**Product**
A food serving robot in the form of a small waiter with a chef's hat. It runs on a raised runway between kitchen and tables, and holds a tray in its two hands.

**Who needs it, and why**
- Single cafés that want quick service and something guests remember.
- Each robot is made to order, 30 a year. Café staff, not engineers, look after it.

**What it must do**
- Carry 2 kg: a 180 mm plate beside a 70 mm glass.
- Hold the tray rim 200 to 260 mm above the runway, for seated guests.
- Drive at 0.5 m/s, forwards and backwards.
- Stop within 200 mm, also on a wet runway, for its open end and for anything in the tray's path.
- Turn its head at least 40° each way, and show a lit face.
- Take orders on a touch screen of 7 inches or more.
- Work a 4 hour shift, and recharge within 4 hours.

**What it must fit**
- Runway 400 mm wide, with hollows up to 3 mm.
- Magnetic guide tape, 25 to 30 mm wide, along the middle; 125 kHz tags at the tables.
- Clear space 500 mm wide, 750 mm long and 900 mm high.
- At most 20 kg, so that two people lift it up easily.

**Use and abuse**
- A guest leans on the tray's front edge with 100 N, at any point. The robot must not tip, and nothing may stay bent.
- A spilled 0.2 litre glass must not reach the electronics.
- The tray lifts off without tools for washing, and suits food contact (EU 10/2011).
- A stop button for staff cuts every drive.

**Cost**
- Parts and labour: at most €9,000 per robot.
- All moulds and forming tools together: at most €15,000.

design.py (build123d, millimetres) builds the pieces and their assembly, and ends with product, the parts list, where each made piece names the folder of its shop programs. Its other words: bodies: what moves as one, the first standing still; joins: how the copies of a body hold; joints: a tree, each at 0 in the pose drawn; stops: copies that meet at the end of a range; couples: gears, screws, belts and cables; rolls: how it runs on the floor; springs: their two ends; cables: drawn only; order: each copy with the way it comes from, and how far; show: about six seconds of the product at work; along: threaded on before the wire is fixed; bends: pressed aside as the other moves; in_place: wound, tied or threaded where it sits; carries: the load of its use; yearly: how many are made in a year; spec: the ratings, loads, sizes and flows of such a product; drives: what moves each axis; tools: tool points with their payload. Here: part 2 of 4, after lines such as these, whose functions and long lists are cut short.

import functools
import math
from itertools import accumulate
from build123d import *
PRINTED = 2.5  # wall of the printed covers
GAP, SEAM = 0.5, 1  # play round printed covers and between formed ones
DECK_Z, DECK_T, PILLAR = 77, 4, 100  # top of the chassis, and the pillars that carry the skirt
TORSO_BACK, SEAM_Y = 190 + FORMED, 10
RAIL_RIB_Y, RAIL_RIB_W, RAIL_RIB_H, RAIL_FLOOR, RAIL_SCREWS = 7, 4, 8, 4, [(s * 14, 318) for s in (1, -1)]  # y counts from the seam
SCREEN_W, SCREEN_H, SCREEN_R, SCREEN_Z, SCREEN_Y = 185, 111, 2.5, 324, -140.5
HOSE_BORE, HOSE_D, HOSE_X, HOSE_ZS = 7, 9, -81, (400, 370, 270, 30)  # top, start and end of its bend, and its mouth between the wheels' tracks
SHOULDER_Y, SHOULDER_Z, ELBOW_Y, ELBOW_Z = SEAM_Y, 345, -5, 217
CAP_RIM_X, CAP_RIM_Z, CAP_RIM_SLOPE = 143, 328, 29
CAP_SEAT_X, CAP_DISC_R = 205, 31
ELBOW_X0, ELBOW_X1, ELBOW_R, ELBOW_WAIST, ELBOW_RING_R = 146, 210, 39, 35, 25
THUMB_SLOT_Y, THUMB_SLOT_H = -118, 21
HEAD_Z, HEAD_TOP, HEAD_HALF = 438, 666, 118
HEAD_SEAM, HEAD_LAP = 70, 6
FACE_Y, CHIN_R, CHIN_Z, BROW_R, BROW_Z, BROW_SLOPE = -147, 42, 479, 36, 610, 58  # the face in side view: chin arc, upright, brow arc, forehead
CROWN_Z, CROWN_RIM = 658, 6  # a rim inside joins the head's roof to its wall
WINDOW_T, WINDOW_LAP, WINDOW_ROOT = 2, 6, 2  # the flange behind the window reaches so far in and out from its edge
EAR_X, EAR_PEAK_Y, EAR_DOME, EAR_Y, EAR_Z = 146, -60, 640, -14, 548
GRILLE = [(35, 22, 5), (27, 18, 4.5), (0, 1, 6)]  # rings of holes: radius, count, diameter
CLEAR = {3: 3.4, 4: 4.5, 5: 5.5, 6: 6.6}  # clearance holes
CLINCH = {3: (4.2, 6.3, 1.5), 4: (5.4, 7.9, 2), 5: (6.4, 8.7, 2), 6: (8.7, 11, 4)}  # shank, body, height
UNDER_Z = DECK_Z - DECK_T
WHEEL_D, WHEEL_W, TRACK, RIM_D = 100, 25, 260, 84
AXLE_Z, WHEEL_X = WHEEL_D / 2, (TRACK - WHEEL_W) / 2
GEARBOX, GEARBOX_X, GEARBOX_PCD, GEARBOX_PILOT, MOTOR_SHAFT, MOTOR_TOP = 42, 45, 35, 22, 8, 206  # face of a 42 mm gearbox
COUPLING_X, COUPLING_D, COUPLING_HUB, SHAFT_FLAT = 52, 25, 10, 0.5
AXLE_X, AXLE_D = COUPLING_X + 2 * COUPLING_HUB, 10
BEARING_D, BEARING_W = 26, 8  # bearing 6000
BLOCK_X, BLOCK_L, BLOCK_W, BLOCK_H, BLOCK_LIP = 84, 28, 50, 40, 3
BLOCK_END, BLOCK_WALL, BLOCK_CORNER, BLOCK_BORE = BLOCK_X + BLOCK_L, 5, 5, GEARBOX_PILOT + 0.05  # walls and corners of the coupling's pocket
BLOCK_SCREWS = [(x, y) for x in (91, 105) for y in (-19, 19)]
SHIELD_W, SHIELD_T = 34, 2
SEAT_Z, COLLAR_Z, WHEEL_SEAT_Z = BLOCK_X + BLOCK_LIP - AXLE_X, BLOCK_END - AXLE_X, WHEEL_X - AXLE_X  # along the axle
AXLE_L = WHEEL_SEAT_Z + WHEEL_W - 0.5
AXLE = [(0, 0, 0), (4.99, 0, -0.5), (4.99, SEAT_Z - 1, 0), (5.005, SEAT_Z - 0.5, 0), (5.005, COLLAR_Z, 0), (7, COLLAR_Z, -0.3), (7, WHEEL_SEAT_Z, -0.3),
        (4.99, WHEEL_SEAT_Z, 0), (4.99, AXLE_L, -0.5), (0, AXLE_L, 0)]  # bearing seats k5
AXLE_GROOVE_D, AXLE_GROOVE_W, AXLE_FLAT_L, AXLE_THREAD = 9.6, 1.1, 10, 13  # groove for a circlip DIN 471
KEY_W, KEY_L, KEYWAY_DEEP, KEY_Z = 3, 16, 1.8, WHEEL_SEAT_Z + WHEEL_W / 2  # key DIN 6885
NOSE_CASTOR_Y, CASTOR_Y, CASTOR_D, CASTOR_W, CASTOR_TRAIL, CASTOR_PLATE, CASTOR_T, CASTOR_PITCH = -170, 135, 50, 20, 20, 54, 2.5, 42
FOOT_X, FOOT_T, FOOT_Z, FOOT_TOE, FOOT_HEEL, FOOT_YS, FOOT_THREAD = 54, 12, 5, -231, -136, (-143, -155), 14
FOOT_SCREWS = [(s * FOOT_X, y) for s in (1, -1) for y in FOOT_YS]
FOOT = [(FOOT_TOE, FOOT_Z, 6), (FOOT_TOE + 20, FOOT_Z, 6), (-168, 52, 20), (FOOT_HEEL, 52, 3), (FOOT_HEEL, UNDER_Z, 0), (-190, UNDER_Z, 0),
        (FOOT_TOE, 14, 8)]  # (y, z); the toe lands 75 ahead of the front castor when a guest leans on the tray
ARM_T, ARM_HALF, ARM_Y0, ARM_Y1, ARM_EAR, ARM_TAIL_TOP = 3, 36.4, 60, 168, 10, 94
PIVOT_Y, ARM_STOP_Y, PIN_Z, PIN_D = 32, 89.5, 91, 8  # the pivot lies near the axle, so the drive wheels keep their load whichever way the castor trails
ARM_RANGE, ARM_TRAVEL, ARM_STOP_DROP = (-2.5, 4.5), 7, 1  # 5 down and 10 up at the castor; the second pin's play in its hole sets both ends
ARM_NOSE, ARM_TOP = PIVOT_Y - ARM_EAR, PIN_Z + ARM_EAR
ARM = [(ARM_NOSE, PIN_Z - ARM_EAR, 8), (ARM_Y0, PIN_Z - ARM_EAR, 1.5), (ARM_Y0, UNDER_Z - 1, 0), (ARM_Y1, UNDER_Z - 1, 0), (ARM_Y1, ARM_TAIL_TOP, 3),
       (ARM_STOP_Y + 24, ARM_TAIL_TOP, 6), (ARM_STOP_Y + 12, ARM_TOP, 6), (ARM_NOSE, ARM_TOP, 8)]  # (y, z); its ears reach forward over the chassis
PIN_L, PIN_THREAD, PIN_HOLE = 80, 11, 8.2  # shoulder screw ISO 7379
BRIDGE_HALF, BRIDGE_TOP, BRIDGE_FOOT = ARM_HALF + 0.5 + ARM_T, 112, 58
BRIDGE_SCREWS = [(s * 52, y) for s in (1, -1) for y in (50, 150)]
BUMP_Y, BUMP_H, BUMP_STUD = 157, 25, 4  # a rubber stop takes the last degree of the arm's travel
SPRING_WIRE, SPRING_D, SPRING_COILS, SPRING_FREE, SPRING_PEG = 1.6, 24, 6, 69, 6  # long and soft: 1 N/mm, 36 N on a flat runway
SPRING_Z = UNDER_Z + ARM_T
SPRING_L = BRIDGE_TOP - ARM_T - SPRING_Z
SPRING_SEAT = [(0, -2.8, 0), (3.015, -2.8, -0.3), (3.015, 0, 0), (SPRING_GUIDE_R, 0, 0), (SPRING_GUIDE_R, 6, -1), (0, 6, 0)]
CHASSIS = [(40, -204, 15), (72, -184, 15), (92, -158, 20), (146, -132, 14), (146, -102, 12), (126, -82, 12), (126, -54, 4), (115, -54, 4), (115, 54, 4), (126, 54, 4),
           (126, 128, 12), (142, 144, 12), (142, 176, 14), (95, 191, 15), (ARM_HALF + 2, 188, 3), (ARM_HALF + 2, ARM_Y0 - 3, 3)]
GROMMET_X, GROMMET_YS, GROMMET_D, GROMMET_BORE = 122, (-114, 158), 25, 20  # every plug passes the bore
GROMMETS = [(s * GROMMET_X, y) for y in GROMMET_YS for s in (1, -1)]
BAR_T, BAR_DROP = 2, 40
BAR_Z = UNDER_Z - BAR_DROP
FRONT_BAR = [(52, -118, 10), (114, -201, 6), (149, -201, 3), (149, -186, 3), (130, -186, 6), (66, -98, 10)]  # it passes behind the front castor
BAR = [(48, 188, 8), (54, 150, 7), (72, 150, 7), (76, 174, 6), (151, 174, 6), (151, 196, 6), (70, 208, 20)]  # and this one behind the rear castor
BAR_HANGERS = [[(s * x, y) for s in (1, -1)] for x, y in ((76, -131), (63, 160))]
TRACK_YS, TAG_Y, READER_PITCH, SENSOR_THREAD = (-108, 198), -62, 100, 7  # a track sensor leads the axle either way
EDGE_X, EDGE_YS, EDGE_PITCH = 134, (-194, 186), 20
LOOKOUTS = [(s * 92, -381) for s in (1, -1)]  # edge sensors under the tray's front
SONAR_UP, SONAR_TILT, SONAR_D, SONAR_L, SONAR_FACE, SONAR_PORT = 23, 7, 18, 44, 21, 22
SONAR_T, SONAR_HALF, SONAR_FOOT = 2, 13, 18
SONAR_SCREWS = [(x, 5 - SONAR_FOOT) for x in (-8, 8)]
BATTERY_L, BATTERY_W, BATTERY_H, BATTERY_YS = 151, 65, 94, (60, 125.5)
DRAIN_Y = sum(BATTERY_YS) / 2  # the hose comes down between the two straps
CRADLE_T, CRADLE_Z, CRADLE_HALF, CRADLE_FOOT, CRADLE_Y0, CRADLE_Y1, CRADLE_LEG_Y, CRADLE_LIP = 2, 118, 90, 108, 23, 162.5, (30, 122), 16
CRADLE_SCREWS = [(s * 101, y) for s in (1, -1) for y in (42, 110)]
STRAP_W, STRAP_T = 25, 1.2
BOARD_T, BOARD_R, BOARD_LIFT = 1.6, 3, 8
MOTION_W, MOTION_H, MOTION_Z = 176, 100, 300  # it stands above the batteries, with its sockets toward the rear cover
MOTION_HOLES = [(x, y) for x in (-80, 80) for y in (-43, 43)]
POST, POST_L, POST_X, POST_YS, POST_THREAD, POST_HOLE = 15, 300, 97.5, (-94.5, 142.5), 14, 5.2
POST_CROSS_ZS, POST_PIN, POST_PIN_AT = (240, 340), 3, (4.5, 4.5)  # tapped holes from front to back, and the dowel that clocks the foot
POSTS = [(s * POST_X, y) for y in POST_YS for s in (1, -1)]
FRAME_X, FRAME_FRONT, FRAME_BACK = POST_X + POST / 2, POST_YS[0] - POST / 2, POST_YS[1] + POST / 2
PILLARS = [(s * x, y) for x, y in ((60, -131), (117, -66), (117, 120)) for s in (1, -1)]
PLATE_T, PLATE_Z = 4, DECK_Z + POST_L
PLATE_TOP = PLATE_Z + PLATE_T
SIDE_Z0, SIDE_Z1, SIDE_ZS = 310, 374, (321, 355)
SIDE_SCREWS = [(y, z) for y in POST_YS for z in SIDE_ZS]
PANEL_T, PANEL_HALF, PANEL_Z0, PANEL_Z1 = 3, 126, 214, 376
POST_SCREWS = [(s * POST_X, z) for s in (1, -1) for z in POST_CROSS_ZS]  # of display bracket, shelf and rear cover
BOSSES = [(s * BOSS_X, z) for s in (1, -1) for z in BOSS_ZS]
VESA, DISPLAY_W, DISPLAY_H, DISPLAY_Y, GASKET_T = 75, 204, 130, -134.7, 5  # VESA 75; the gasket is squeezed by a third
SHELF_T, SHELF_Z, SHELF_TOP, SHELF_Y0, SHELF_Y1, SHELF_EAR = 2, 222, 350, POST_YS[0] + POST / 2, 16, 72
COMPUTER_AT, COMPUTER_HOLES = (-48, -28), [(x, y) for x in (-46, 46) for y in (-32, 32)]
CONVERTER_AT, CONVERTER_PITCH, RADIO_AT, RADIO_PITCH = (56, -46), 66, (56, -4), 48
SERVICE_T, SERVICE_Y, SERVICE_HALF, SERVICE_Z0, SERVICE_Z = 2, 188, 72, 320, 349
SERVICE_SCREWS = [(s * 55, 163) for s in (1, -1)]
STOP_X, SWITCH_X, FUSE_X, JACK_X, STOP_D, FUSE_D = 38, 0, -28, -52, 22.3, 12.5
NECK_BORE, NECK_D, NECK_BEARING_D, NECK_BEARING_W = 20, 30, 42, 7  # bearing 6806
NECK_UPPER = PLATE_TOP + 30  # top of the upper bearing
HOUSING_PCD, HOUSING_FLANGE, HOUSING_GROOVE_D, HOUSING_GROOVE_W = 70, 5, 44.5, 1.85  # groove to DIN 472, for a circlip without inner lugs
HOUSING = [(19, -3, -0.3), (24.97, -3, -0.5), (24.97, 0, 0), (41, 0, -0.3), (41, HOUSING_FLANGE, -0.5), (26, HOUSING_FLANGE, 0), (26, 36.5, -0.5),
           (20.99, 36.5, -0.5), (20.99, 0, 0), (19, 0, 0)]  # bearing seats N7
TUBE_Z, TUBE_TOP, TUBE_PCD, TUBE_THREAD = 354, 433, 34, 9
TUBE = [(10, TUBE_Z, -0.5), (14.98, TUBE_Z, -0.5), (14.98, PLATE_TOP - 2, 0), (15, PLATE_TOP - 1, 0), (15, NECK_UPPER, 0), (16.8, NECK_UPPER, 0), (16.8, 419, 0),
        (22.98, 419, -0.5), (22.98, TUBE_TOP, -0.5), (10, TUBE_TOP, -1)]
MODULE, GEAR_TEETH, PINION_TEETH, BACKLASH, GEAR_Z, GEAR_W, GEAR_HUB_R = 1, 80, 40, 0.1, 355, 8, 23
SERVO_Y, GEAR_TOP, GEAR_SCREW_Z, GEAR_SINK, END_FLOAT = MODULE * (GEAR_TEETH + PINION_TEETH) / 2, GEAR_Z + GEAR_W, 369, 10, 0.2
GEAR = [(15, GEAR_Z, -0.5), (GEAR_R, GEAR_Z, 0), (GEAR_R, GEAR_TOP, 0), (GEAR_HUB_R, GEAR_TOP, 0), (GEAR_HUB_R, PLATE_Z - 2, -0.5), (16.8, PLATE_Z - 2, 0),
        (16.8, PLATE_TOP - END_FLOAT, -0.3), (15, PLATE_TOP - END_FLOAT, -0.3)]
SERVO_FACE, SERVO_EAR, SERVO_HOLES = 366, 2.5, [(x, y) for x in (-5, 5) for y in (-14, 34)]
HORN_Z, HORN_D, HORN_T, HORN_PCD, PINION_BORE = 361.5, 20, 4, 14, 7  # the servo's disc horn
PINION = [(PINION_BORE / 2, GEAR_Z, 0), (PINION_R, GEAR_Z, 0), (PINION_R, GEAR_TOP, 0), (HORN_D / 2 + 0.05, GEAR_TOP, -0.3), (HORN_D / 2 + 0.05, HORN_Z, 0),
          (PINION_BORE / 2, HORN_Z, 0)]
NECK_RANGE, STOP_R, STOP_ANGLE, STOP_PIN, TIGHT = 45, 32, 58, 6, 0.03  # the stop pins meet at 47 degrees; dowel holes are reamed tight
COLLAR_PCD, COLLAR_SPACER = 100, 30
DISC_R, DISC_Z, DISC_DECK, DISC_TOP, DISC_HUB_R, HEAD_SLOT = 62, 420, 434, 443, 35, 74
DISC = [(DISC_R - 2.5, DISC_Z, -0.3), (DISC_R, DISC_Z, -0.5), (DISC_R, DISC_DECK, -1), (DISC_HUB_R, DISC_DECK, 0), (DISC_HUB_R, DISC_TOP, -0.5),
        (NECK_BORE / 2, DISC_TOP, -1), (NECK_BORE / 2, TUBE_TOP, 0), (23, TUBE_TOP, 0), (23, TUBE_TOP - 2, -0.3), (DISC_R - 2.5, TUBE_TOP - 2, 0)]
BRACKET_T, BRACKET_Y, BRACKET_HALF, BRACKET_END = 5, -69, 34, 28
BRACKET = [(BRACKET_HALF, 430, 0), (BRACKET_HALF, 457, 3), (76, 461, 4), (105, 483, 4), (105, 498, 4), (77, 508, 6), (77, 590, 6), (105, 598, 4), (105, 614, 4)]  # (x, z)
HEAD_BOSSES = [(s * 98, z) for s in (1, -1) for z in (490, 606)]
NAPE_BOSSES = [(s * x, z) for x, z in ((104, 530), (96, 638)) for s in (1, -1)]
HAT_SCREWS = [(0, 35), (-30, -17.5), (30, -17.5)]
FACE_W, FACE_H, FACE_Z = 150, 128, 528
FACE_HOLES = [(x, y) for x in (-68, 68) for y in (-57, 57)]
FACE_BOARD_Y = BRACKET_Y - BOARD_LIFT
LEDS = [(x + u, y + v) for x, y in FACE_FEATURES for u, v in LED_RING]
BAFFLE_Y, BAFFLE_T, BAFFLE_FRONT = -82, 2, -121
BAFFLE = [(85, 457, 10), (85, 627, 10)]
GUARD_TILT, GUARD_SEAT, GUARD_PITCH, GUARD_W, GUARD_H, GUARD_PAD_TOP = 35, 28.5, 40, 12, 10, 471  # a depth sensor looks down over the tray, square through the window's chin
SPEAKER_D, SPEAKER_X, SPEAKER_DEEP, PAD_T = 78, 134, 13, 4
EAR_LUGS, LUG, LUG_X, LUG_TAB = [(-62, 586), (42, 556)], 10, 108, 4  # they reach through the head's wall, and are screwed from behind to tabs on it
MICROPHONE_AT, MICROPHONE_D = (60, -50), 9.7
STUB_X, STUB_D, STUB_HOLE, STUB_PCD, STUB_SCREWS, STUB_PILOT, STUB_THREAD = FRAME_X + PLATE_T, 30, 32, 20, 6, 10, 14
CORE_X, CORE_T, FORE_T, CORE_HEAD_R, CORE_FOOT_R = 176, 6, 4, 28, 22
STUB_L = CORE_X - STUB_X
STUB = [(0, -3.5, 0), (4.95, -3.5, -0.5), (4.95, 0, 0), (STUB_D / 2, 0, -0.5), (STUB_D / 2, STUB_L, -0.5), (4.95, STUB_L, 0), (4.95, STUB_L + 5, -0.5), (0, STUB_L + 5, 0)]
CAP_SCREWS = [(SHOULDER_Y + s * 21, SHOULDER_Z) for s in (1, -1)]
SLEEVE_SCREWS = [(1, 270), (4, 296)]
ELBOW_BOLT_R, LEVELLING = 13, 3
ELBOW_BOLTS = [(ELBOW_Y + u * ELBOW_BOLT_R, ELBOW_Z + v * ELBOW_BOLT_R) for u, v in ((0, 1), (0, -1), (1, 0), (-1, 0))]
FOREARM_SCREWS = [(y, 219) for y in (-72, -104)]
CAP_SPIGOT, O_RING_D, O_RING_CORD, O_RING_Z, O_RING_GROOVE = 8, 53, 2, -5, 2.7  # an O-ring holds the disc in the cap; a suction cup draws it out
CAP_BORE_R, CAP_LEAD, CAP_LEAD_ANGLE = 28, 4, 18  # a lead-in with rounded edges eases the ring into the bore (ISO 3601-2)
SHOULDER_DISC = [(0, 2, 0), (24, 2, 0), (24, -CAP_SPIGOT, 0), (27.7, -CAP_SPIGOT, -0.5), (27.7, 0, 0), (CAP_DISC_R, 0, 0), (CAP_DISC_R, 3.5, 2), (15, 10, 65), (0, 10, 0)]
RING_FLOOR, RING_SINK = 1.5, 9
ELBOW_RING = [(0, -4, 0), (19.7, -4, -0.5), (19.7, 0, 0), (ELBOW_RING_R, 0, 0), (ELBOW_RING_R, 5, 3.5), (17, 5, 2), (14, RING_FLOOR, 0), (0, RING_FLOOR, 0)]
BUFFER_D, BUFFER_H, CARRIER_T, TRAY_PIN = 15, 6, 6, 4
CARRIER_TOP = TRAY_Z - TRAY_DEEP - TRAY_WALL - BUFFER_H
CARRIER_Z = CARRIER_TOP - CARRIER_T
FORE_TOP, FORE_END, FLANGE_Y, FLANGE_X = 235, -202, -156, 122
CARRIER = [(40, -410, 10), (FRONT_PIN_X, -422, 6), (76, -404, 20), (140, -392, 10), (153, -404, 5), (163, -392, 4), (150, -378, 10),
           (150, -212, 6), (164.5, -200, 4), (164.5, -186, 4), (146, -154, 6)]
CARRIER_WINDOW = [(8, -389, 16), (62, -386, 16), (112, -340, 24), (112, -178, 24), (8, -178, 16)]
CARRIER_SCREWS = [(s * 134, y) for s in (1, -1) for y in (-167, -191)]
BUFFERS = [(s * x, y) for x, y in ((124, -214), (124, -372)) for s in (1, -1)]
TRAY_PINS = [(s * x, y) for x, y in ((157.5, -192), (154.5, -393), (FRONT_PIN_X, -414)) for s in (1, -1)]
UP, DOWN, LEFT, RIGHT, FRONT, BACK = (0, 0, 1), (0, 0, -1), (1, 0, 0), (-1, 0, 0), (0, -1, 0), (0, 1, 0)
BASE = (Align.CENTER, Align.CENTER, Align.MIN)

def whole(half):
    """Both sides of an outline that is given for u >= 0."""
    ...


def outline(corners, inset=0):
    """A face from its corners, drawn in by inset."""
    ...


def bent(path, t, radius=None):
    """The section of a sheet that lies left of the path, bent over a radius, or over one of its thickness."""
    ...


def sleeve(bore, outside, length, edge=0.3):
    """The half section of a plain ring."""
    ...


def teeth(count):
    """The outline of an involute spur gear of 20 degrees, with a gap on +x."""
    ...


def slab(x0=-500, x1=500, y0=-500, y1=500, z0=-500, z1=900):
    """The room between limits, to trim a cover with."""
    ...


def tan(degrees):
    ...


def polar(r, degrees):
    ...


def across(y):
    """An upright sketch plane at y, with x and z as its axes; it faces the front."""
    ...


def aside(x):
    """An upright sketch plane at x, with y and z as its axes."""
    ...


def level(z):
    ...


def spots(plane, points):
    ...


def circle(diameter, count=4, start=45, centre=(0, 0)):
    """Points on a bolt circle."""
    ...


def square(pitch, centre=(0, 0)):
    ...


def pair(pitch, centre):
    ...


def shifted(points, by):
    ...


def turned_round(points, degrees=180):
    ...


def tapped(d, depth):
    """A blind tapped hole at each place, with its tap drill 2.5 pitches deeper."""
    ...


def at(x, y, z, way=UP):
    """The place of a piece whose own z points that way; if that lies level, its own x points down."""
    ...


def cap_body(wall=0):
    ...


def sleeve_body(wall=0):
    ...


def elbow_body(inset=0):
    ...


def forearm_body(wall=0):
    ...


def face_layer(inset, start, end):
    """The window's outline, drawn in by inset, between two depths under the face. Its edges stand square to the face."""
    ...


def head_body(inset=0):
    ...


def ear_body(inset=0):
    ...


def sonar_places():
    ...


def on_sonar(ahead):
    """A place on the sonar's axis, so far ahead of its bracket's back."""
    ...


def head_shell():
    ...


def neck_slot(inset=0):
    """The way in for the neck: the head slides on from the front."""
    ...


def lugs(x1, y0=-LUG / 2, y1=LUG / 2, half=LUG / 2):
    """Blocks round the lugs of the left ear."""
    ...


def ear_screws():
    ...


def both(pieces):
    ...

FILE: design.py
def make_head_front():
    seam = slab(y0=HEAD_SEAM - 9, y1=HEAD_SEAM + HEAD_LAP + 1)
    with BuildPart() as lap:
        add(head_body(PRINTED / 2) & slab(y0=HEAD_SEAM - 8, y1=HEAD_SEAM - 1, z1=CROWN_Z + 1))
        add(head_body(PRINTED + GAP) & slab(y0=HEAD_SEAM - 4, y1=HEAD_SEAM + HEAD_LAP, z1=HEAD_TOP - 10))
        add(head_body(PRINTED + GAP + 2) & seam, mode=Mode.SUBTRACT)
    with BuildPart() as bosses:
        with BuildSketch(across(BRACKET_Y)):
            with Locations(HEAD_BOSSES):
                Circle(6)
            with Locations([(math.copysign(abs(x) + 12, x), z) for x, z in HEAD_BOSSES]):
                Rectangle(20, PRINTED)
        extrude(amount=80)
        with BuildSketch(across(HEAD_SEAM)):
            with Locations(NAPE_BOSSES):
                Circle(6)
            with Locations([(math.copysign(abs(x) + 12, x), z) for x, z in NAPE_BOSSES]):
                Rectangle(20, 8)
        extrude(amount=16)
        add(both(lugs(HEAD_HALF, LUG / 2, LUG / 2 + LUG_TAB)))
        with Locations((*MICROPHONE_AT, HEAD_Z)):
            Cylinder(7, 8, align=BASE)
        add(head_body(PRINTED / 3), mode=Mode.INTERSECT)
    with BuildPart() as head:
        add(head_shell() & slab(y1=HEAD_SEAM))
        add([lap.part, bosses.part, face_layer(-WINDOW_ROOT, WINDOW_T / 2, WINDOW_T + PRINTED)])  # with the flange behind the window
        add(face_layer(0, -0.3, WINDOW_T), mode=Mode.SUBTRACT)  # the window's rebate
        add(face_layer(WINDOW_LAP, 0, WINDOW_T + 2 * PRINTED), mode=Mode.SUBTRACT)
        extrude(level(HEAD_Z - 1) * neck_slot(), amount=20, mode=Mode.SUBTRACT)
        with spots(across(BRACKET_Y), HEAD_BOSSES):
            Hole(2.5, 9)
        with spots(across(HEAD_SEAM), NAPE_BOSSES):
            Hole(2.5, 9)
        with spots(level(HEAD_TOP), HAT_SCREWS):
            CounterBoreHole(CLEAR[4] / 2, 5, 0.8, PRINTED + 1)
        add(both(lugs(EAR_X, -LUG / 2 - GAP, half=LUG / 2 + GAP)), mode=Mode.SUBTRACT)
        with Locations(ear_screws()):
            Hole(CLEAR[3] / 2, LUG_TAB)
        with spots(aside(0), [(EAR_Y, EAR_Z - 28)]):
            Hole(6)  # speaker leads
        with Locations((*MICROPHONE_AT, HEAD_Z + 8)):
            CounterBoreHole(1.5, MICROPHONE_D / 2 + 0.1, 5, 10)
    return head.part


def make_head_rear():
    with BuildPart() as tubes:
        with BuildSketch(across(HEAD_SEAM)):
            with Locations(NAPE_BOSSES):
                Circle(6.5)
        extrude(amount=-100)
        add(head_body(PRINTED / 2), mode=Mode.INTERSECT)
    with BuildPart() as head:
        add(head_shell() & (slab(y0=HEAD_SEAM) + slab(GAP - HEAD_SLOT / 2, HEAD_SLOT / 2 - GAP, y0=HEAD_SLOT / 2, z1=CHIN_Z)))  # with a tongue that shuts the neck's slot
        add(tubes.part)
        with Locations([at(x, HEAD_SEAM + 105, z, BACK) for x, z in NAPE_BOSSES]):
            CounterBoreHole(CLEAR[4] / 2, 4.25, 100, 106)
    return head.part


def make_window():
    with BuildPart() as window:
        add(face_layer(GAP, 0, WINDOW_T))
    return window.part


def make_ear_left():
    with BuildPart() as inside:  # speaker seat and the roots of the lugs
        with Locations(at(HEAD_HALF + 6, EAR_Y, EAR_Z, LEFT)):
            Cylinder(SPEAKER_D / 2 + PRINTED, 30, align=BASE)
            Hole(SPEAKER_D / 2 + GAP, SPEAKER_X - HEAD_HALF - 6)
            Hole(SPEAKER_D / 2 - 1.2)
        add(lugs(EAR_X))
        add(ear_body(PRINTED / 2), mode=Mode.INTERSECT)
    with BuildPart() as ear:
        add(ear_body() - ear_body(PRINTED) & slab(x0=HEAD_HALF - 6))
        add(inside.part)
        add(head_body(), mode=Mode.SUBTRACT)
        add(lugs(HEAD_HALF + 2))
        with Locations(ear_screws()):
            Hole(1.15, LUG_TAB + LUG + 1)
        for radius, count, diameter in GRILLE:
            with spots(aside(EAR_X), circle(2 * radius, count, 90, (EAR_Y, EAR_Z))):
                Hole(diameter / 2, 11.5)
    return ear.part


def mirrored(piece):
    with BuildPart() as other:
        add(mirror(piece, Plane.YZ, mode=Mode.PRIVATE))
    return other.part


def make_ear_right():
    return mirrored(make_ear_left())


def guard_place():
    return Pos(0, FACE_Y + CHIN_R, CHIN_Z) * Rot(90 + GUARD_TILT, 0, 0) * Pos(0, 0, GUARD_SEAT)


def make_baffle():
    half = GUARD_PITCH / 2 + 4
    with BuildPart() as pad:  # for the depth sensor, below the mouth's dots
        add(slab(-half, half, FACE_Y, BAFFLE_FRONT + 6, BAFFLE[0][1], GUARD_PAD_TOP))
        split(bisect_by=Plane(guard_place()), keep=Keep.BOTTOM)
        with spots(Plane(guard_place()), pair(GUARD_PITCH, (0, 0))):
            Hole(1.15, 9)
    with BuildPart() as baffle:
        extrude(across(BAFFLE_Y) * outline(whole(BAFFLE)), amount=BAFFLE_Y - BAFFLE_FRONT)
        extrude(across(BAFFLE_Y - BAFFLE_T) * outline(whole(BAFFLE), 1.6), amount=50, mode=Mode.SUBTRACT)
        with spots(across(FACE_BOARD_Y - BOARD_T), shifted(FACE_HOLES, (0, FACE_Z))):
            Cylinder(3.5, 4, align=BASE)
            Hole(CLEAR[3] / 2, 6)
        with spots(across(BAFFLE_Y), shifted(LEDS, (0, FACE_Z))):
            Hole(2.5, 3)
        add(pad.part)
    return baffle.part


def make_speaker_pad():
    with BuildPart() as pad:
        Cylinder(17, PAD_T, align=BASE)
        Hole(8)
    return pad.part


def cap_rim():
    return Plane((CAP_RIM_X, 0, CAP_RIM_Z)).rotated((0, CAP_RIM_SLOPE, 0))


def make_shoulder_cap_left():
    with BuildPart() as inside:  # seat of the disc and posts to the core
        with Locations(at(CAP_SEAT_X - CAP_SPIGOT, SHOULDER_Y, SHOULDER_Z, LEFT)):
            Cylinder(CAP_DISC_R + PRINTED, 20, align=BASE)
        with spots(aside(CORE_X), CAP_SCREWS):
            Cylinder(4.5, 40, align=(Align.CENTER, Align.CENTER, Align.MAX))
        add(cap_body(PRINTED / 2), mode=Mode.INTERSECT)
    with BuildPart() as cap:
        add(cap_body() - cap_body(PRINTED))
        add(inside.part)
        split(bisect_by=cap_rim())
        mouth = CAP_BORE_R + CAP_LEAD * tan(CAP_LEAD_ANGLE)
        with BuildSketch(Plane((CAP_SEAT_X, SHOULDER_Y, SHOULDER_Z), x_dir=DOWN, z_dir=FRONT)):  # bore, lead-in and recess for the disc
            add(outline([(0, -10, 0), (CAP_BORE_R, -10, 0), (CAP_BORE_R, -CAP_LEAD, 1), (mouth, 0, 0.5), (CAP_DISC_R + GAP, 0, 0), (CAP_DISC_R + GAP, 20, 0), (0, 20, 0)]))
        revolve(axis=Axis((0, SHOULDER_Y, SHOULDER_Z), LEFT), mode=Mode.SUBTRACT)
        with Locations(at(CAP_SEAT_X + 20, SHOULDER_Y, SHOULDER_Z, LEFT)):
            Hole(STUB_D / 2 + 0.5)
        with spots(aside(CORE_X), CAP_SCREWS):
            Hole(1.4, 12)
    return cap.part


def make_sleeve_left():
    with BuildPart() as posts:
        with spots(aside(CORE_X), SLEEVE_SCREWS):
            Cylinder(6.5, 40, align=(Align.CENTER, Align.CENTER, Align.MAX))
        add(sleeve_body(PRINTED / 2), mode=Mode.INTERSECT)
    with BuildPart() as arm:
        add(sleeve_body() - sleeve_body(PRINTED))
        add(posts.part)
        split(bisect_by=cap_rim().offset(3), keep=Keep.BOTTOM)
        add(elbow_body(-GAP), mode=Mode.SUBTRACT)
        add(slab(z0=ELBOW_Z + 26), mode=Mode.INTERSECT)
        with Locations([at(CORE_X - 44, y, z, RIGHT) for y, z in SLEEVE_SCREWS]):
            CounterBoreHole(CLEAR[4] / 2, 4, 40, 45)
    return arm.part


def make_elbow_left():
    with BuildPart() as elbow:
        add(elbow_body() - elbow_body(PRINTED))
        with Locations(at(CORE_X + CORE_T, ELBOW_Y, ELBOW_Z, LEFT)):
            Cylinder(20 + PRINTED, ELBOW_X1 - CORE_X - CORE_T - 1, align=BASE)  # the ring clamps this tube onto the core
        with Locations(at(ELBOW_X1, ELBOW_Y, ELBOW_Z, LEFT)):
            Hole(20, ELBOW_X1 - CORE_X)
        add(slab(CORE_X - GAP, CORE_X + CORE_T + GAP, ELBOW_Y - CORE_FOOT_R - 1, ELBOW_Y + CORE_FOOT_R + 1, ELBOW_Z + 23), mode=Mode.SUBTRACT)
        add(slab(CORE_X - FORE_T - 5, CORE_X + GAP, y1=ELBOW_Y - 15, z0=ELBOW_Z - CORE_FOOT_R - 1, z1=ELBOW_Z + CORE_FOOT_R + 1), mode=Mode.SUBTRACT)
    return elbow.part


def make_forearm_left():
    with BuildPart() as posts:
        with spots(aside(CORE_X), FOREARM_SCREWS):
            Cylinder(5, 40, align=BASE)
        add(forearm_body(PRINTED / 2), mode=Mode.INTERSECT)
    with BuildPart() as arm:
        add(forearm_body() - forearm_body(PRINTED))
        add(posts.part)
        add(elbow_body(-GAP), mode=Mode.SUBTRACT)
        add(slab(y1=ELBOW_Y - 23), mode=Mode.INTERSECT)
        low = CARRIER_Z - FORE_T - GAP
        extrude(aside(CORE_X - FORE_T) * outline([(FORE_END - 1, low, 0), (0, low, 0), (0, low + THUMB_SLOT_H, 0), (THUMB_SLOT_Y, low + THUMB_SLOT_H, 6),
                                                  (THUMB_SLOT_Y, CARRIER_Z + GAP, 0), (FORE_END - 1, CARRIER_Z + GAP, 0)]), amount=-40, mode=Mode.SUBTRACT)
        with spots(aside(CORE_X), FOREARM_SCREWS):
            Hole(1.4, 12)
    return arm.part


def make_shoulder_cap_right():
    return mirrored(make_shoulder_cap_left())


def make_sleeve_right():
    return mirrored(make_sleeve_left())


def make_elbow_right():
    return mirrored(make_elbow_left())


def make_forearm_right():
    return mirrored(make_forearm_left())


def make_shoulder_disc():
    with BuildPart() as disc:
        revolve(Plane.XZ * outline(SHOULDER_DISC))
        revolve(Plane.XZ * Pos(0, O_RING_Z - O_RING_GROOVE / 2) * outline(sleeve(O_RING_D, 2 * CAP_DISC_R, O_RING_GROOVE, 0)), mode=Mode.SUBTRACT)
    return disc.part


def make_elbow_ring():
    with BuildPart() as ring:
        revolve(Plane.XZ * outline(ELBOW_RING))
        with Locations((0, 0, RING_FLOOR)):
            CounterSinkHole(CLEAR[4] / 2, RING_SINK / 2, 10, 90)
    return ring.part


# ---- Running gear

def make_chassis():
    with BuildPart() as chassis:
        with BuildSketch(level(UNDER_Z)):
            add(outline(whole(CHASSIS)))
            RectangleRounded(2 * GEARBOX_X + 4, GEARBOX + 4, 3, mode=Mode.SUBTRACT)
            with Locations(GROMMETS):
                Circle(GROMMET_D / 2, mode=Mode.SUBTRACT)
            with Locations((0, TAG_Y - 8)):
                RectangleRounded(84, 68, 14, mode=Mode.SUBTRACT)  # lets air in, and keeps metal away from the tag reader
            with Locations([(s * 74, 92) for s in (1, -1)]):
                RectangleRounded(24, 104, 10, mode=Mode.SUBTRACT)
        extrude(amount=DECK_T)
        top = level(DECK_Z)
        with spots(top, POSTS):
            Hole(POST_HOLE / 2)
        with spots(top, shifted(POSTS, POST_PIN_AT)):
            Hole((POST_PIN - TIGHT) / 2)
        with spots(top, FOOT_SCREWS):
            Hole(CLEAR[5] / 2)
        with spots(top, square(CASTOR_PITCH, (0, NOSE_CASTOR_Y)) + BLOCK_SCREWS + turned_round(BLOCK_SCREWS)):
            Hole(CLINCH[5][0] / 2)
        with spots(top, PILLARS + BRIDGE_SCREWS + CRADLE_SCREWS + BAR_HANGERS[0] + BAR_HANGERS[1]):
            Hole(2)
        with spots(top, pair(READER_PITCH, (0, TAG_Y))):
            Hole(CLEAR[3] / 2)
        with Locations([place * Pos(x, y) for place in sonar_places() for x, y in SONAR_SCREWS]):
            Hole(1.5)
    return chassis.part


def make_foot():
    with BuildPart() as foot:
        extrude(Plane.YZ * outline(FOOT), amount=FOOT_T / 2, both=True)
        with spots(level(UNDER_Z), [(0, y) for y in FOOT_YS]):
            tapped(5, FOOT_THREAD)
    return foot.part


def coupling_pocket():
    """Seen from the block's foot: across the axle, and along it from the gearbox's face."""
    half, end = BLOCK_W / 2 - BLOCK_WALL, BLOCK_X - GEARBOX_X
    return outline(whole([(half, BLOCK_WALL, BLOCK_CORNER), (half, end, BLOCK_CORNER)]))


def make_bearing_block():
    """One bore centres the gearbox's pilot and both bearings. Its own origin lies on the axle, in the gearbox's face; z runs outward and -x is its foot."""
    length = BLOCK_END - GEARBOX_X
    with BuildPart() as block:
        with Locations((AXLE_Z - UNDER_Z, 0, 0)):
            Box(BLOCK_H, BLOCK_W, length, align=(Align.MIN, Align.CENTER, Align.MIN))
        extrude(Plane.YZ * coupling_pocket(), amount=BLOCK_H, both=True, mode=Mode.SUBTRACT)
        with Locations((0, 0, length)):
            CounterSinkHole(BEARING_D / 2, BEARING_D / 2 + 0.4, BLOCK_L - BLOCK_LIP, 90)
        with Locations(at(0, 0, 0, DOWN)):
            CounterSinkHole(BLOCK_BORE / 2, BLOCK_BORE / 2 + 0.4, length, 90)
        with Locations(circle(GEARBOX_PCD)):
            Hole(CLEAR[4] / 2)
        with Locations([at(AXLE_Z - UNDER_Z, y, x - GEARBOX_X, RIGHT) for x, y in BLOCK_SCREWS]):
            Hole(CLEAR[5] / 2)
    return block.part


def bearing_spacer_section():
    return sleeve(BEARING_D - 4, BEARING_D - 0.1, BLOCK_L - BLOCK_LIP - 2 * BEARING_W)


def make_bearing_spacer():
    with BuildPart() as spacer:
        revolve(Plane.XZ * outline(bearing_spacer_section()))
    return spacer.part


def make_shield():
    with BuildPart() as shield:
        with BuildSketch():
            RectangleRounded(SHIELD_W, SHIELD_W, 4)
        extrude(amount=SHIELD_T)
        Hole(8)
        with Locations(circle(GEARBOX_PCD)):
            Hole(CLEAR[4] / 2)
    return shield.part


def make_axle():
    with BuildPart() as axle:
        revolve(Plane.XZ * outline(AXLE))
        revolve(Plane.XZ * Pos(0, SEAT_Z - AXLE_GROOVE_W) * outline(sleeve(AXLE_GROOVE_D, AXLE_D + 2, AXLE_GROOVE_W, 0)), mode=Mode.SUBTRACT)
        add(slab(x0=AXLE_D / 2 - SHAFT_FLAT, z1=AXLE_FLAT_L), mode=Mode.SUBTRACT)
        with BuildSketch(aside(AXLE_D / 2 - KEYWAY_DEEP)):
            with Locations((0, KEY_Z)):
                SlotOverall(KEY_L, KEY_W, rotation=90)
        extrude(amount=KEY_W, mode=Mode.SUBTRACT)
        with Locations((0, 0, AXLE_L)):
            tapped(4, AXLE_THREAD)
    return axle.part


def make_castor_arm():
    with BuildPart() as arm:
        extrude(across(ARM_Y1) * bent([(-ARM_HALF, ARM_TOP), (-ARM_HALF, UNDER_Z), (ARM_HALF, UNDER_Z), (ARM_HALF, ARM_TOP)], ARM_T), amount=ARM_Y1 - ARM_NOSE)
        extrude(Plane.YZ * outline(ARM), amount=BRIDGE_HALF, both=True, mode=Mode.INTERSECT)
        with BuildSketch(level(UNDER_Z)):
            with Locations((0, ARM_Y0 + 26)):
                RectangleRounded(44, 32, 10)
        extrude(amount=ARM_T, mode=Mode.SUBTRACT)
        with spots(aside(0), [(PIVOT_Y, PIN_Z)]):
            Hole(PIN_HOLE / 2)
        with spots(aside(0), [(ARM_STOP_Y, PIN_Z - ARM_STOP_DROP)]):
            Hole((PIN_D + ARM_TRAVEL) / 2)
        with spots(level(SPRING_Z), square(CASTOR_PITCH, (0, CASTOR_Y))):
            Hole(CLINCH[5][0] / 2)
        with Locations((0, CASTOR_Y, SPRING_Z)):
            Hole(SPRING_PEG / 2)
    return arm.part


def make_castor_bridge():
    half = [(BRIDGE_FOOT, DECK_Z + ARM_T), (BRIDGE_HALF, DECK_Z + ARM_T), (BRIDGE_HALF, BRIDGE_TOP)]
    with BuildPart() as bridge:
        extrude(across(ARM_Y1) * bent(half + [(-x, z) for x, z in reversed(half)], ARM_T), amount=ARM_Y1 - ARM_NOSE)
        with BuildSketch(level(BRIDGE_TOP)):
            with Locations((0, ARM_NOSE + 52)):
                RectangleRounded(50, 80, 10)
        extrude(amount=-ARM_T, mode=Mode.SUBTRACT)
        with Locations((0, BUMP_Y, BRIDGE_TOP)):
            Hole(2)
        with spots(aside(0), [(PIVOT_Y, PIN_Z), (ARM_STOP_Y, PIN_Z)]):
            Hole(PIN_HOLE / 2)
        with spots(level(DECK_Z), BRIDGE_SCREWS):
            Hole(CLEAR[4] / 2)
        with Locations((0, CASTOR_Y, BRIDGE_TOP)):
            Hole(SPRING_PEG / 2)
    return bridge.part


def make_spring_seat():
    with BuildPart() as seat:
        revolve(Plane.XZ * outline(SPRING_SEAT))
    return seat.part


def make_castor_spring():
    with BuildPart() as spring:
        Cylinder(SPRING_D / 2, SPRING_L, align=BASE)
        Hole(SPRING_D / 2 - SPRING_WIRE)
    return spring.part


def bar_screws(end):
    """Of the track sensor and both edge sensors, in front (0) or behind (1)."""
    return pair(READER_PITCH, (0, TRACK_YS[end])) + pair(EDGE_PITCH, (EDGE_X, EDGE_YS[end])) + pair(EDGE_PITCH, (-EDGE_X, EDGE_YS[end]))


def hung_bar(corners, end):
    with BuildPart() as bar:
        extrude(level(BAR_Z - BAR_T) * outline(whole(corners)), amount=BAR_T)
        with spots(level(BAR_Z), BAR_HANGERS[end]):
            Hole(CLEAR[4] / 2)
        with spots(level(BAR_Z), bar_screws(end)):
            Hole(CLEAR[3] / 2)
    return bar.part


def make_front_bar():
    return hung_bar(FRONT_BAR, 0)


def make_sensor_bar():
    return hung_bar(BAR, 1)


def make_sonar_bracket():
    with BuildPart() as bracket:
        extrude(Plane.YZ * bent([(-SONAR_FOOT, 0), (0, 0), polar(SONAR_UP + 15, 90 - SONAR_TILT)], SONAR_T), amount=SONAR_HALF, both=True)
        with Locations(on_sonar(SONAR_T)):
            Hole(SONAR_D / 2 + 0.2, SONAR_T)
        with spots(level(SONAR_T), SONAR_SCREWS):
            Hole(CLEAR[3] / 2, SONAR_T)
    return bracket.part

def make_cradle():
    half = [(CRADLE_FOOT, DECK_Z + CRADLE_T), (CRADLE_HALF, DECK_Z + CRADLE_T), (CRADLE_HALF, CRADLE_Z)]
    floor, lip = CRADLE_Z - CRADLE_T, CRADLE_Z + CRADLE_LIP
    with BuildPart() as cradle:
        extrude(Plane.YZ * bent([(CRADLE_Y0, lip), (CRADLE_Y0, floor), (CRADLE_Y1, floor), (CRADLE_Y1, lip)], CRADLE_T), amount=CRADLE_HALF - 7, both=True)
        extrude(across(CRADLE_LEG_Y[1]) * bent(half + [(-x, z) for x, z in reversed(half)], CRADLE_T), amount=CRADLE_LEG_Y[1] - CRADLE_LEG_Y[0])
        with BuildSketch(level(CRADLE_Z)):
            with Locations([(s * (BATTERY_L / 2 + 1.5), y) for s in (1, -1) for y in BATTERY_YS]):
                RectangleRounded(3.4, STRAP_W + 3, 1)
            with Locations((0, sum(BATTERY_YS) / 2)):
                RectangleRounded(130, 30, 10)
        extrude(amount=-CRADLE_T, mode=Mode.SUBTRACT)
        with spots(level(DECK_Z), CRADLE_SCREWS):
            Hole(CLEAR[4] / 2)
        with Locations((HOSE_X, DRAIN_Y, CRADLE_Z)):
            Hole(HOSE_D / 2 + 0.1)
    return cradle.part


# ---- Frame

def make_post():
    """Its tapped cross holes set the height of all that is screwed to it."""
    with BuildPart() as post:
        Box(POST, POST, POST_L, align=BASE)
        with Locations(at(0, 0, 0, DOWN), at(0, 0, POST_L)):
            tapped(5, POST_THREAD)
        with Locations(at(*POST_PIN_AT, 0, DOWN)):
            Hole(POST_PIN / 2 + 0.05, 8)
        with spots(aside(0), [(0, z - DECK_Z) for z in SIDE_ZS]):
            Hole(2.5)
        with spots(across(0), [(0, z - DECK_Z) for z in POST_CROSS_ZS]):
            Hole(2.5)
    return post.part


def stub_screws():
    return circle(STUB_PCD, STUB_SCREWS, start=-90, centre=(SHOULDER_Y, SHOULDER_Z))


def make_side_plate():
    with BuildPart() as plate:
        with BuildSketch(Plane.YZ):
            add(outline([(FRAME_FRONT, SIDE_Z0, 4), (FRAME_BACK, SIDE_Z0, 4), (FRAME_BACK, SIDE_Z1, 4), (FRAME_FRONT, SIDE_Z1, 4)]))
            with Locations((SHOULDER_Y - 56, SHOULDER_Z - 3)):
                RectangleRounded(62, 38, 10, mode=Mode.SUBTRACT)
            with Locations((SHOULDER_Y + 70, SHOULDER_Z - 3)):
                RectangleRounded(90, 38, 10, mode=Mode.SUBTRACT)
        extrude(amount=PLATE_T / 2, both=True)
        with spots(Plane.YZ, SIDE_SCREWS):
            Hole(CLEAR[5] / 2)
        with spots(Plane.YZ, [(SHOULDER_Y, SHOULDER_Z)]):
            Hole(STUB_PILOT / 2)
        with spots(Plane.YZ, stub_screws()):
            Hole(CLEAR[5] / 2)
        with spots(Plane.YZ, shifted(RAIL_SCREWS, (SEAM_Y, 0))):
            Hole(2)
    return plate.part


def make_shoulder_plate():
    with BuildPart() as plate:
        with BuildSketch(level(PLATE_Z)):
            add(outline(whole([(FRAME_X, FRAME_FRONT, 4), (FRAME_X, FRAME_BACK, 4), (SERVICE_HALF, FRAME_BACK + 22, 8)])))
            with Locations((0, SERVO_Y + 10)):
                RectangleRounded(21, 41, 0.5, mode=Mode.SUBTRACT)
            with Locations([(s * 54, 100) for s in (1, -1)]):
                RectangleRounded(70, 92, 12, mode=Mode.SUBTRACT)
            with Locations((0, -68)):
                RectangleRounded(160, 44, 12, mode=Mode.SUBTRACT)
            with Locations([(s * 72, 4) for s in (1, -1)]):
                RectangleRounded(36, 76, 12, mode=Mode.SUBTRACT)
        extrude(amount=PLATE_T)
        top = level(PLATE_TOP)
        with spots(top, [(0, 0)]):
            Hole(25.05)
        with spots(top, POSTS):
            Hole(CLEAR[5] / 2)
        with spots(top, circle(HOUSING_PCD, start=0) + circle(COLLAR_PCD) + SERVICE_SCREWS):
            Hole(2)
        with spots(top, shifted(SERVO_HOLES, (0, SERVO_Y))):
            Hole(1.5)
        with spots(top, stop_pins()):
            Hole((STOP_PIN - TIGHT) / 2)
    return plate.part


def stop_pins():
    return [polar(STOP_R, -90 + side * STOP_ANGLE) for side in (1, -1)]


def make_display_bracket():
    with BuildPart() as bracket:
        with BuildSketch(across(FRAME_FRONT)):
            notch = POST_X - POST / 2 - 2
            add(outline(whole([(notch, PANEL_Z0 + 56, 10), (notch, PANEL_Z0, 4), (PANEL_HALF, PANEL_Z0, 4), (PANEL_HALF, PANEL_Z1, 4)])))
            with Locations((0, SCREEN_Z)):
                RectangleRounded(160, 54, 10, mode=Mode.SUBTRACT)
        extrude(amount=PANEL_T)
        with spots(across(FRAME_FRONT), POST_SCREWS):
            Hole(CLEAR[5] / 2)
        with spots(across(FRAME_FRONT), BOSSES + square(VESA, (0, SCREEN_Z))):
            Hole(CLEAR[4] / 2)
    return bracket.part


def shelf_nuts():
    return shifted(COMPUTER_HOLES, COMPUTER_AT) + pair(CONVERTER_PITCH, CONVERTER_AT) + pair(RADIO_PITCH, RADIO_AT)


def make_shelf():
    under = SHELF_Z - SHELF_T
    with BuildPart() as shelf:
        extrude(Plane.YZ * bent([(SHELF_Y0, SHELF_TOP), (SHELF_Y0, under), (SHELF_Y1, under)], SHELF_T), amount=FRAME_X, both=True)
        with BuildSketch(across(SHELF_Y0)):
            with Locations((0, SHELF_TOP)):
                RectangleRounded(2 * SHELF_EAR, 2 * (SHELF_TOP - SHELF_Z - 14), 10)  # leaves an ear on each post
        extrude(amount=-SHELF_T, mode=Mode.SUBTRACT)
        with spots(across(SHELF_Y0), POST_SCREWS):
            Hole(CLEAR[5] / 2)
        with spots(across(SHELF_Y0), shifted(MOTION_HOLES, (0, MOTION_Z))):
            Hole(CLINCH[4][0] / 2)
        with spots(level(SHELF_Z), shelf_nuts()):
            Hole(CLINCH[3][0] / 2, 4)
    return shelf.part


def make_service_plate():
    top = PLATE_TOP + SERVICE_T
    with BuildPart() as plate:
        extrude(Plane.YZ * bent([(SERVICE_Y, SERVICE_Z0), (SERVICE_Y, top), (FRAME_BACK + 4, top)], SERVICE_T), amount=SERVICE_HALF, both=True)
        with BuildSketch(across(SERVICE_Y)):
            for x, d in ((STOP_X, STOP_D), (FUSE_X, FUSE_D), (JACK_X, 8.2)):
                with Locations((x, SERVICE_Z)):
                    Circle(d / 2)
            with Locations((SWITCH_X, SERVICE_Z)):
                Rectangle(13, 19.3)
        extrude(amount=SERVICE_T, mode=Mode.SUBTRACT)
        with spots(level(top), SERVICE_SCREWS):
            Hole(CLEAR[4] / 2, 3)
    return plate.part


def board(width, height, holes, d=3.2):
    with BuildPart() as bare:
        with BuildSketch():
            RectangleRounded(width, height, BOARD_R)
        extrude(amount=BOARD_T)
        with Locations(holes):
            Hole(d / 2)
    return bare.part


def make_motion_board():
    return board(MOTION_W, MOTION_H, MOTION_HOLES, 4.3)


def make_face_board():
    return board(FACE_W, FACE_H, FACE_HOLES)


# ---- Neck

def make_neck_housing():
    with BuildPart() as housing:
        revolve(Plane.XZ * outline(HOUSING))
        with Locations((0, 0, NECK_UPPER - PLATE_TOP)):
            Cylinder(HOUSING_GROOVE_D / 2, HOUSING_GROOVE_W, align=BASE, mode=Mode.SUBTRACT)
        with Locations(circle(HOUSING_PCD, start=0)):
            Hole(CLEAR[4] / 2)
        with Locations(stop_pins()):
            Hole(STOP_PIN / 2 + 0.05)
    return housing.part


def neck_spacer_section():
    return sleeve(NECK_BEARING_D - 4, NECK_BEARING_D - 0.1, NECK_UPPER - PLATE_TOP - 2 * NECK_BEARING_W)


def make_neck_spacer():
    with BuildPart() as spacer:
        revolve(Plane.XZ * outline(neck_spacer_section()))
    return spacer.part


def neck_sleeve_section():
    return sleeve(NECK_D + 0.1, NECK_D + 4, NECK_UPPER - PLATE_TOP - 2 * NECK_BEARING_W)


def make_neck_sleeve():
    with BuildPart() as spacer:
        revolve(Plane.XZ * outline(neck_sleeve_section()))
    return spacer.part


def make_neck_tube():
    with BuildPart() as tube:
        revolve(Plane.XZ * outline(TUBE))
        with spots(aside(0), [(0, GEAR_SCREW_Z)]):
            Hole(2)
        with spots(level(TUBE_TOP), circle(TUBE_PCD)):
            tapped(4, TUBE_THREAD)
    return tube.part


def make_neck_gear():
    with BuildPart() as gear:
        revolve(Plane.XZ * outline(GEAR))
        extrude(level(TUBE_Z) * teeth(GEAR_TEETH), amount=40, mode=Mode.INTERSECT)
        with Locations([at(side * GEAR_HUB_R, 0, GEAR_SCREW_Z, (side, 0, 0)) for side in (1, -1)]):
            CounterSinkHole(CLEAR[4] / 2, GEAR_SINK / 2, GEAR_HUB_R, 90)
        with Locations((0, -STOP_R, GEAR_Z)):
            Hole((STOP_PIN - TIGHT) / 2)
    return gear.part


def make_pinion():
    with BuildPart() as pinion:
        revolve(Plane.XZ * outline(PINION))
        extrude(level(TUBE_Z) * teeth(PINION_TEETH), amount=40, mode=Mode.INTERSECT)
        with spots(level(HORN_Z), circle(HORN_PCD)):
            Hole(CLEAR[3] / 2)
    return pinion.part


def make_neck_disc():
    with BuildPart() as disc:
        revolve(Plane.XZ * outline(DISC))
        with spots(level(DISC_TOP), circle(TUBE_PCD)):
            Hole(CLEAR[4] / 2)
    return disc.part


def make_head_bracket():
    with BuildPart() as bracket:
        extrude(Plane.YZ * bent([(BRACKET_Y, HEAD_TOP), (BRACKET_Y, DISC_TOP), (BRACKET_END, DISC_TOP)], BRACKET_T, 1.5 * BRACKET_T), amount=HEAD_HALF, both=True)
        extrude(Plane.XZ * outline(whole(BRACKET)), amount=100, both=True, mode=Mode.INTERSECT)
        with BuildSketch(across(BRACKET_Y)):
            with Locations((0, FACE_Z + 6)):
                RectangleRounded(110, 100, 14)
        extrude(amount=-BRACKET_T, mode=Mode.SUBTRACT)
        with spots(across(BRACKET_Y), HEAD_BOSSES):
            Hole(CLEAR[4] / 2, BRACKET_T)
        with spots(across(BRACKET_Y), shifted(FACE_HOLES, (0, FACE_Z))):
            Hole(1.5, BRACKET_T)
        with spots(level(DISC_TOP), circle(TUBE_PCD)):
            Hole(CLEAR[4] / 2, BRACKET_T)
        with Locations((0, 0, DISC_TOP)):
            Hole(NECK_BORE / 2, BRACKET_T)
    return bracket.part


# ---- Arms

def make_stub():
    with BuildPart() as stub:
        revolve(Plane.XZ * outline(STUB))
        for z in (0, STUB_L):
            with spots(level(z), circle(STUB_PCD, STUB_SCREWS, start=0)):
                tapped(5, STUB_THREAD)
    return stub.part


def make_upper_core():
    shoulder, elbow = (SHOULDER_Y, SHOULDER_Z), (ELBOW_Y, ELBOW_Z)
    with BuildPart() as core:
        with BuildSketch(Plane.YZ):
            SlotCenterPoint([(a + b) / 2 for a, b in zip(shoulder, elbow)], shoulder, 30)
            with Locations(shoulder):
                Circle(CORE_HEAD_R)
                Circle(STUB_PILOT / 2, mode=Mode.SUBTRACT)
            with Locations(elbow):
                Circle(CORE_FOOT_R)
            for start in (90, 180, 270, 360):  # slots to level the tray
                SlotArc(Edge.make_circle(ELBOW_BOLT_R, Plane(elbow), start - LEVELLING, start + LEVELLING), CLEAR[6], mode=Mode.SUBTRACT)
        extrude(amount=CORE_T / 2, both=True)
        with spots(Plane.YZ, stub_screws()):
            Hole(CLEAR[5] / 2)
        with spots(Plane.YZ, [elbow]):
            Hole(CLEAR[4] / 2)
        with spots(Plane.YZ, CAP_SCREWS):
            Hole(1.9)
        with spots(Plane.YZ, SLEEVE_SCREWS):
            Hole(2)
    return core.part


def make_forearm_core_left():
    low = CARRIER_Z - FORE_T
    with BuildPart() as core:
        extrude(across(FLANGE_Y) * bent([(FLANGE_X, low), (CORE_X, low), (CORE_X, FORE_TOP)], FORE_T), amount=FLANGE_Y - FORE_END)
        with BuildSketch(aside(CORE_X)):
            add(outline([(FLANGE_Y, low + 2 * FORE_T + 1, 0), (FLANGE_Y + 6, low + 2 * FORE_T + 1, 2), (FLANGE_Y + 6, low, 2), (ELBOW_Y, low, 0),
                         (ELBOW_Y, FORE_TOP, 0), (FLANGE_Y, FORE_TOP, 0)]))  # with a relief beside the bend
            with Locations((ELBOW_Y, ELBOW_Z)):
                Circle(CORE_FOOT_R)
        extrude(amount=-FORE_T)
        with spots(aside(CORE_X), ELBOW_BOLTS):
            Hole(CLINCH[6][0] / 2, 5)
        with spots(aside(CORE_X), [(ELBOW_Y, ELBOW_Z)]):
            Hole(2, 5)
        with spots(aside(CORE_X), FOREARM_SCREWS):
            Hole(CLEAR[4] / 2, 5)
        with spots(level(low), CARRIER_SCREWS[:2]):
            Hole(CLINCH[6][0] / 2, 5)
    return core.part


def make_forearm_core_right():
    return mirrored(make_forearm_core_left())


def lookout_screws():
    return [screw for centre in LOOKOUTS for screw in pair(EDGE_PITCH, centre)]


def make_carrier():
    with BuildPart() as carrier:
        with BuildSketch(level(CARRIER_Z)):
            add(outline(whole(CARRIER)))
        extrude(amount=CARRIER_T)
        add(both([Solid.extrude(level(CARRIER_Z) * outline(CARRIER_WINDOW), (0, 0, CARRIER_T))]), mode=Mode.SUBTRACT)
        with spots(level(CARRIER_TOP), lookout_screws()):
            Hole(CLEAR[3] / 2)
        with spots(level(CARRIER_TOP), CARRIER_SCREWS):
            Hole(CLEAR[6] / 2)
        with spots(level(CARRIER_TOP), BUFFERS):
            Hole(2)
        with spots(level(CARRIER_TOP), TRAY_PINS):
            Hole((TRAY_PIN - TIGHT) / 2)
    return carrier.part


# ---- Standard parts

@functools.cache
def cap_screw(d, length):
    with BuildPart() as screw:
        Cylinder({3: 5.5, 4: 7, 5: 8.5, 6: 10}[d] / 2, d, align=BASE)
        extrude(Face(Wire.make_circle(d / 2)), amount=-length)
        with BuildSketch(level(d)):
            RegularPolygon(0.4 * d, 6, major_radius=False)
        extrude(amount=-0.55 * d, mode=Mode.SUBTRACT)
    return screw.part


@functools.cache
def round_screw(d, length, head=None, height=None):
    """A button head screw, or with head and height a pan head tapping screw."""
    head, height = head or {3: 5.7, 4: 7.6, 5: 9.5, 6: 10.5}[d], height or 0.55 * d
    with BuildPart() as screw:
        revolve(Plane.XZ * outline([(0, -length, 0), (d / 2, -length, -0.12 * d), (d / 2, 0, 0), (head / 2, 0, 0), (head / 2, height, 0.8 * height), (0, height, 0)]))
        with BuildSketch(level(height)):
            RegularPolygon(0.3 * d, 6, major_radius=False)
        extrude(amount=-0.6 * height, mode=Mode.SUBTRACT)
    return screw.part


def sunk_screw(d, length):
    head = 1.12 * d
    with BuildPart() as screw:
        revolve(Plane.XZ * outline([(0, -length, 0), (d / 2, -length, -0.1 * d), (d / 2, d / 2 - head, 0), (head, 0, 0), (0, 0, 0)]))
        with BuildSketch():
            RegularPolygon(0.31 * d, 6, major_radius=False)
        extrude(amount=-0.44 * d, mode=Mode.SUBTRACT)
    return screw.part


@functools.cache
def ring(bore, outside, z0, z1):
    """A washer, insert, dowel, set screw or bearing ring."""
    with BuildPart() as piece:
        with Locations((0, 0, z0)):
            Cylinder(outside / 2, z1 - z0, align=BASE)
        if bore:
            Hole(bore / 2)
    return piece.part


@functools.cache
def nut(d, flats, height):
    with BuildPart() as piece:
        with BuildSketch():
            RegularPolygon(flats / 2, 6, major_radius=False)
            Circle(d / 2, mode=Mode.SUBTRACT)
        extrude(amount=height)
    return piece.part


@functools.cache
def clinch_nut(d):
    shank, body, height = CLINCH[d]
    with BuildPart() as piece:
        add([ring(d, body, 0, height), ring(d, shank, -0.9, 0)])
    return piece.part


@functools.cache
def spacer(d, length):
    """A hexagon spacer with a stud of 6 below and a tapped hole above."""
    with BuildPart() as piece:
        with BuildSketch():
            RegularPolygon({3: 5.5, 4: 7, 5: 8}[d] / 2, 6, major_radius=False)
        extrude(amount=length)
        add(ring(0, d, -6, 0))
        with Locations((0, 0, length)):
            Hole(d / 2, min(10, length - 1.5))
    return piece.part


@functools.cache
def circlip(bore, outside, t, mouth):
    with BuildPart() as clip:
        add(ring(bore, outside, 0, t))
        add(slab(0, y0=-mouth / 2, y1=mouth / 2), mode=Mode.SUBTRACT)
    return clip.part


def make_o_ring():
    with BuildPart() as piece:
        Torus((O_RING_D + O_RING_CORD) / 2, O_RING_CORD / 2)
    return piece.part


def make_rivet_nut():
    with BuildPart() as piece:
        add([ring(4, 9, -0.8, 0), ring(4, 6, 0, 10)])
    return piece.part


def make_grommet():
    with BuildPart() as grommet:
        r, bore = GROMMET_D / 2, GROMMET_BORE / 2
        revolve(Plane.XZ * outline([(bore, -2, 1), (r + 1, -2, 1.5), (r + 1, 0, 0), (r, 0, 0), (r, DECK_T, 0), (r + 2, DECK_T, 0), (r + 2, DECK_T + 2, 1), (bore, DECK_T + 2, 1)]))
    return grommet.part


def make_key():
    with BuildPart() as key:
        with BuildSketch(Plane.YZ):
            SlotOverall(KEY_L, KEY_W, rotation=90)
        extrude(amount=KEY_W)
    return key.part


def make_lock_nut():
    with BuildPart() as piece:
        add([nut(6, 10, 5.2), ring(6, 9, 5.2, 7)])
    return piece.part


def make_shoulder_screw():
    with BuildPart() as screw:
        add([ring(0, 13, 0, 5.5), ring(0, PIN_D - 0.04, -PIN_L, 0), ring(0, 6, -PIN_L - PIN_THREAD, -PIN_L)])
        with BuildSketch(level(5.5)):
            RegularPolygon(2, 6, major_radius=False)
        extrude(amount=-3.3, mode=Mode.SUBTRACT)
    return screw.part


# ---- Bought units

def make_gearmotor():
    """Right-angle head, planetary stage, motor, brake and encoder, one above the other."""
    middle = GEARBOX_X - GEARBOX / 2
    with BuildPart() as case:
        with Locations((middle, 0, AXLE_Z)):
            Box(GEARBOX, GEARBOX, GEARBOX)
        chamfer(case.edges().filter_by(Axis.X), 2)
        with Locations((middle, 0, 0)):
            add([ring(0, GEARBOX - 1, AXLE_Z, 106), ring(0, 38, 106, 168), ring(0, 40, 168, 192), ring(0, 34, 192, MOTOR_TOP)])
        with Locations(at(GEARBOX_X, 0, AXLE_Z, LEFT)):
            Cylinder(GEARBOX_PILOT / 2, 2, align=BASE)
            Hole(MOTOR_SHAFT / 2 + 0.03, 16)
        with spots(aside(GEARBOX_X), circle(GEARBOX_PCD, centre=(0, AXLE_Z))):
            Hole(2, 8)
    return case.part


def make_gearmotor_shaft():
    end = COUPLING_X + COUPLING_HUB - GEARBOX_X
    with BuildPart() as shaft:
        add(ring(0, MOTOR_SHAFT, -15.9, end))
        add(slab(x0=MOTOR_SHAFT / 2 - SHAFT_FLAT, z0=5), mode=Mode.SUBTRACT)
    return shaft.part


def jaws(start, sweep, count):
    with BuildSketch() as sectors:
        for k in range(count):
            Polygon((0, 0), polar(30, start + 360 * k / count), polar(30, start + sweep + 360 * k / count), align=None)
        Circle(COUPLING_D / 2, mode=Mode.INTERSECT)
        Circle(6, mode=Mode.SUBTRACT)
    return sectors.sketch


def coupling_hub(bore, start):
    with BuildPart() as hub:
        add(ring(bore, COUPLING_D, 0, COUPLING_HUB))
        extrude(level(COUPLING_HUB) * jaws(start, 60, 2), amount=COUPLING_HUB - 0.5, dir=UP)
        with Locations(at(COUPLING_D / 2, 0, COUPLING_HUB / 2, LEFT)):
            Hole(2, COUPLING_D / 2)
    return hub.part


def make_coupling_spider():
    with BuildPart() as spider:
        Cylinder(6, COUPLING_HUB, align=BASE)
        extrude(jaws(30, 30, 4), amount=COUPLING_HUB, dir=UP)
    return spider.part


def make_wheel_hub():
    with BuildPart() as hub:
        revolve(Plane.XZ * outline([(5, 0, -0.3), (11, 0, 0), (13, 10, 2), (38, 10, 2), (39, 0, 0), (RIM_D / 2, 0, 0), (RIM_D / 2, WHEEL_W, 0), (39, WHEEL_W, 0),
                                    (38, 15, 2), (13, 15, 2), (11, WHEEL_W, 0), (5, WHEEL_W, -0.3)]))
        add(slab(0, 6.4, -KEY_W / 2, KEY_W / 2), mode=Mode.SUBTRACT)
    return hub.part


def make_tyre():
    with BuildPart() as tyre:
        revolve(Plane.XZ * outline([(RIM_D / 2, 0, 0), (WHEEL_D / 2, 0, 4), (WHEEL_D / 2, WHEEL_W, 4), (RIM_D / 2, WHEEL_W, 0)]))
    return tyre.part


def make_castor_plate():
    with BuildPart() as plate:
        with BuildSketch():
            RectangleRounded(CASTOR_PLATE, CASTOR_PLATE, 5)
        extrude(amount=-CASTOR_T)
        with Locations(square(CASTOR_PITCH)):
            Hole(CLEAR[5] / 2)
        add([ring(0, 36, -8, -CASTOR_T), ring(0, 10, -13.2, -8), ring(0, 16, -15, -13.2)])
    return plate.part


def make_castor_fork():
    axle = CASTOR_D / 2 - UNDER_Z
    with BuildPart() as fork:
        extrude(Plane.YZ * outline([(-12, -10, 0), (CASTOR_TRAIL - 6, axle - 8, 6), (CASTOR_TRAIL + 10, axle - 8, 6), (12, -10, 0)]), amount=CASTOR_W / 2 + 2.5, both=True)
        add(slab(-CASTOR_W / 2 - 0.3, CASTOR_W / 2 + 0.3), mode=Mode.SUBTRACT)
        add(ring(10.1, 36, -13.1, -8.05))
        with Locations(at(0, CASTOR_TRAIL, axle, LEFT)):
            Cylinder(3, CASTOR_W + 8)
    return fork.part


def make_castor_wheel():
    with BuildPart() as wheel:
        add(ring(6.1, CASTOR_D, -CASTOR_W / 2, CASTOR_W / 2))
        fillet(wheel.edges().filter_by(GeomType.CIRCLE).group_by(SortBy.RADIUS)[-1], 4)
    return wheel.part
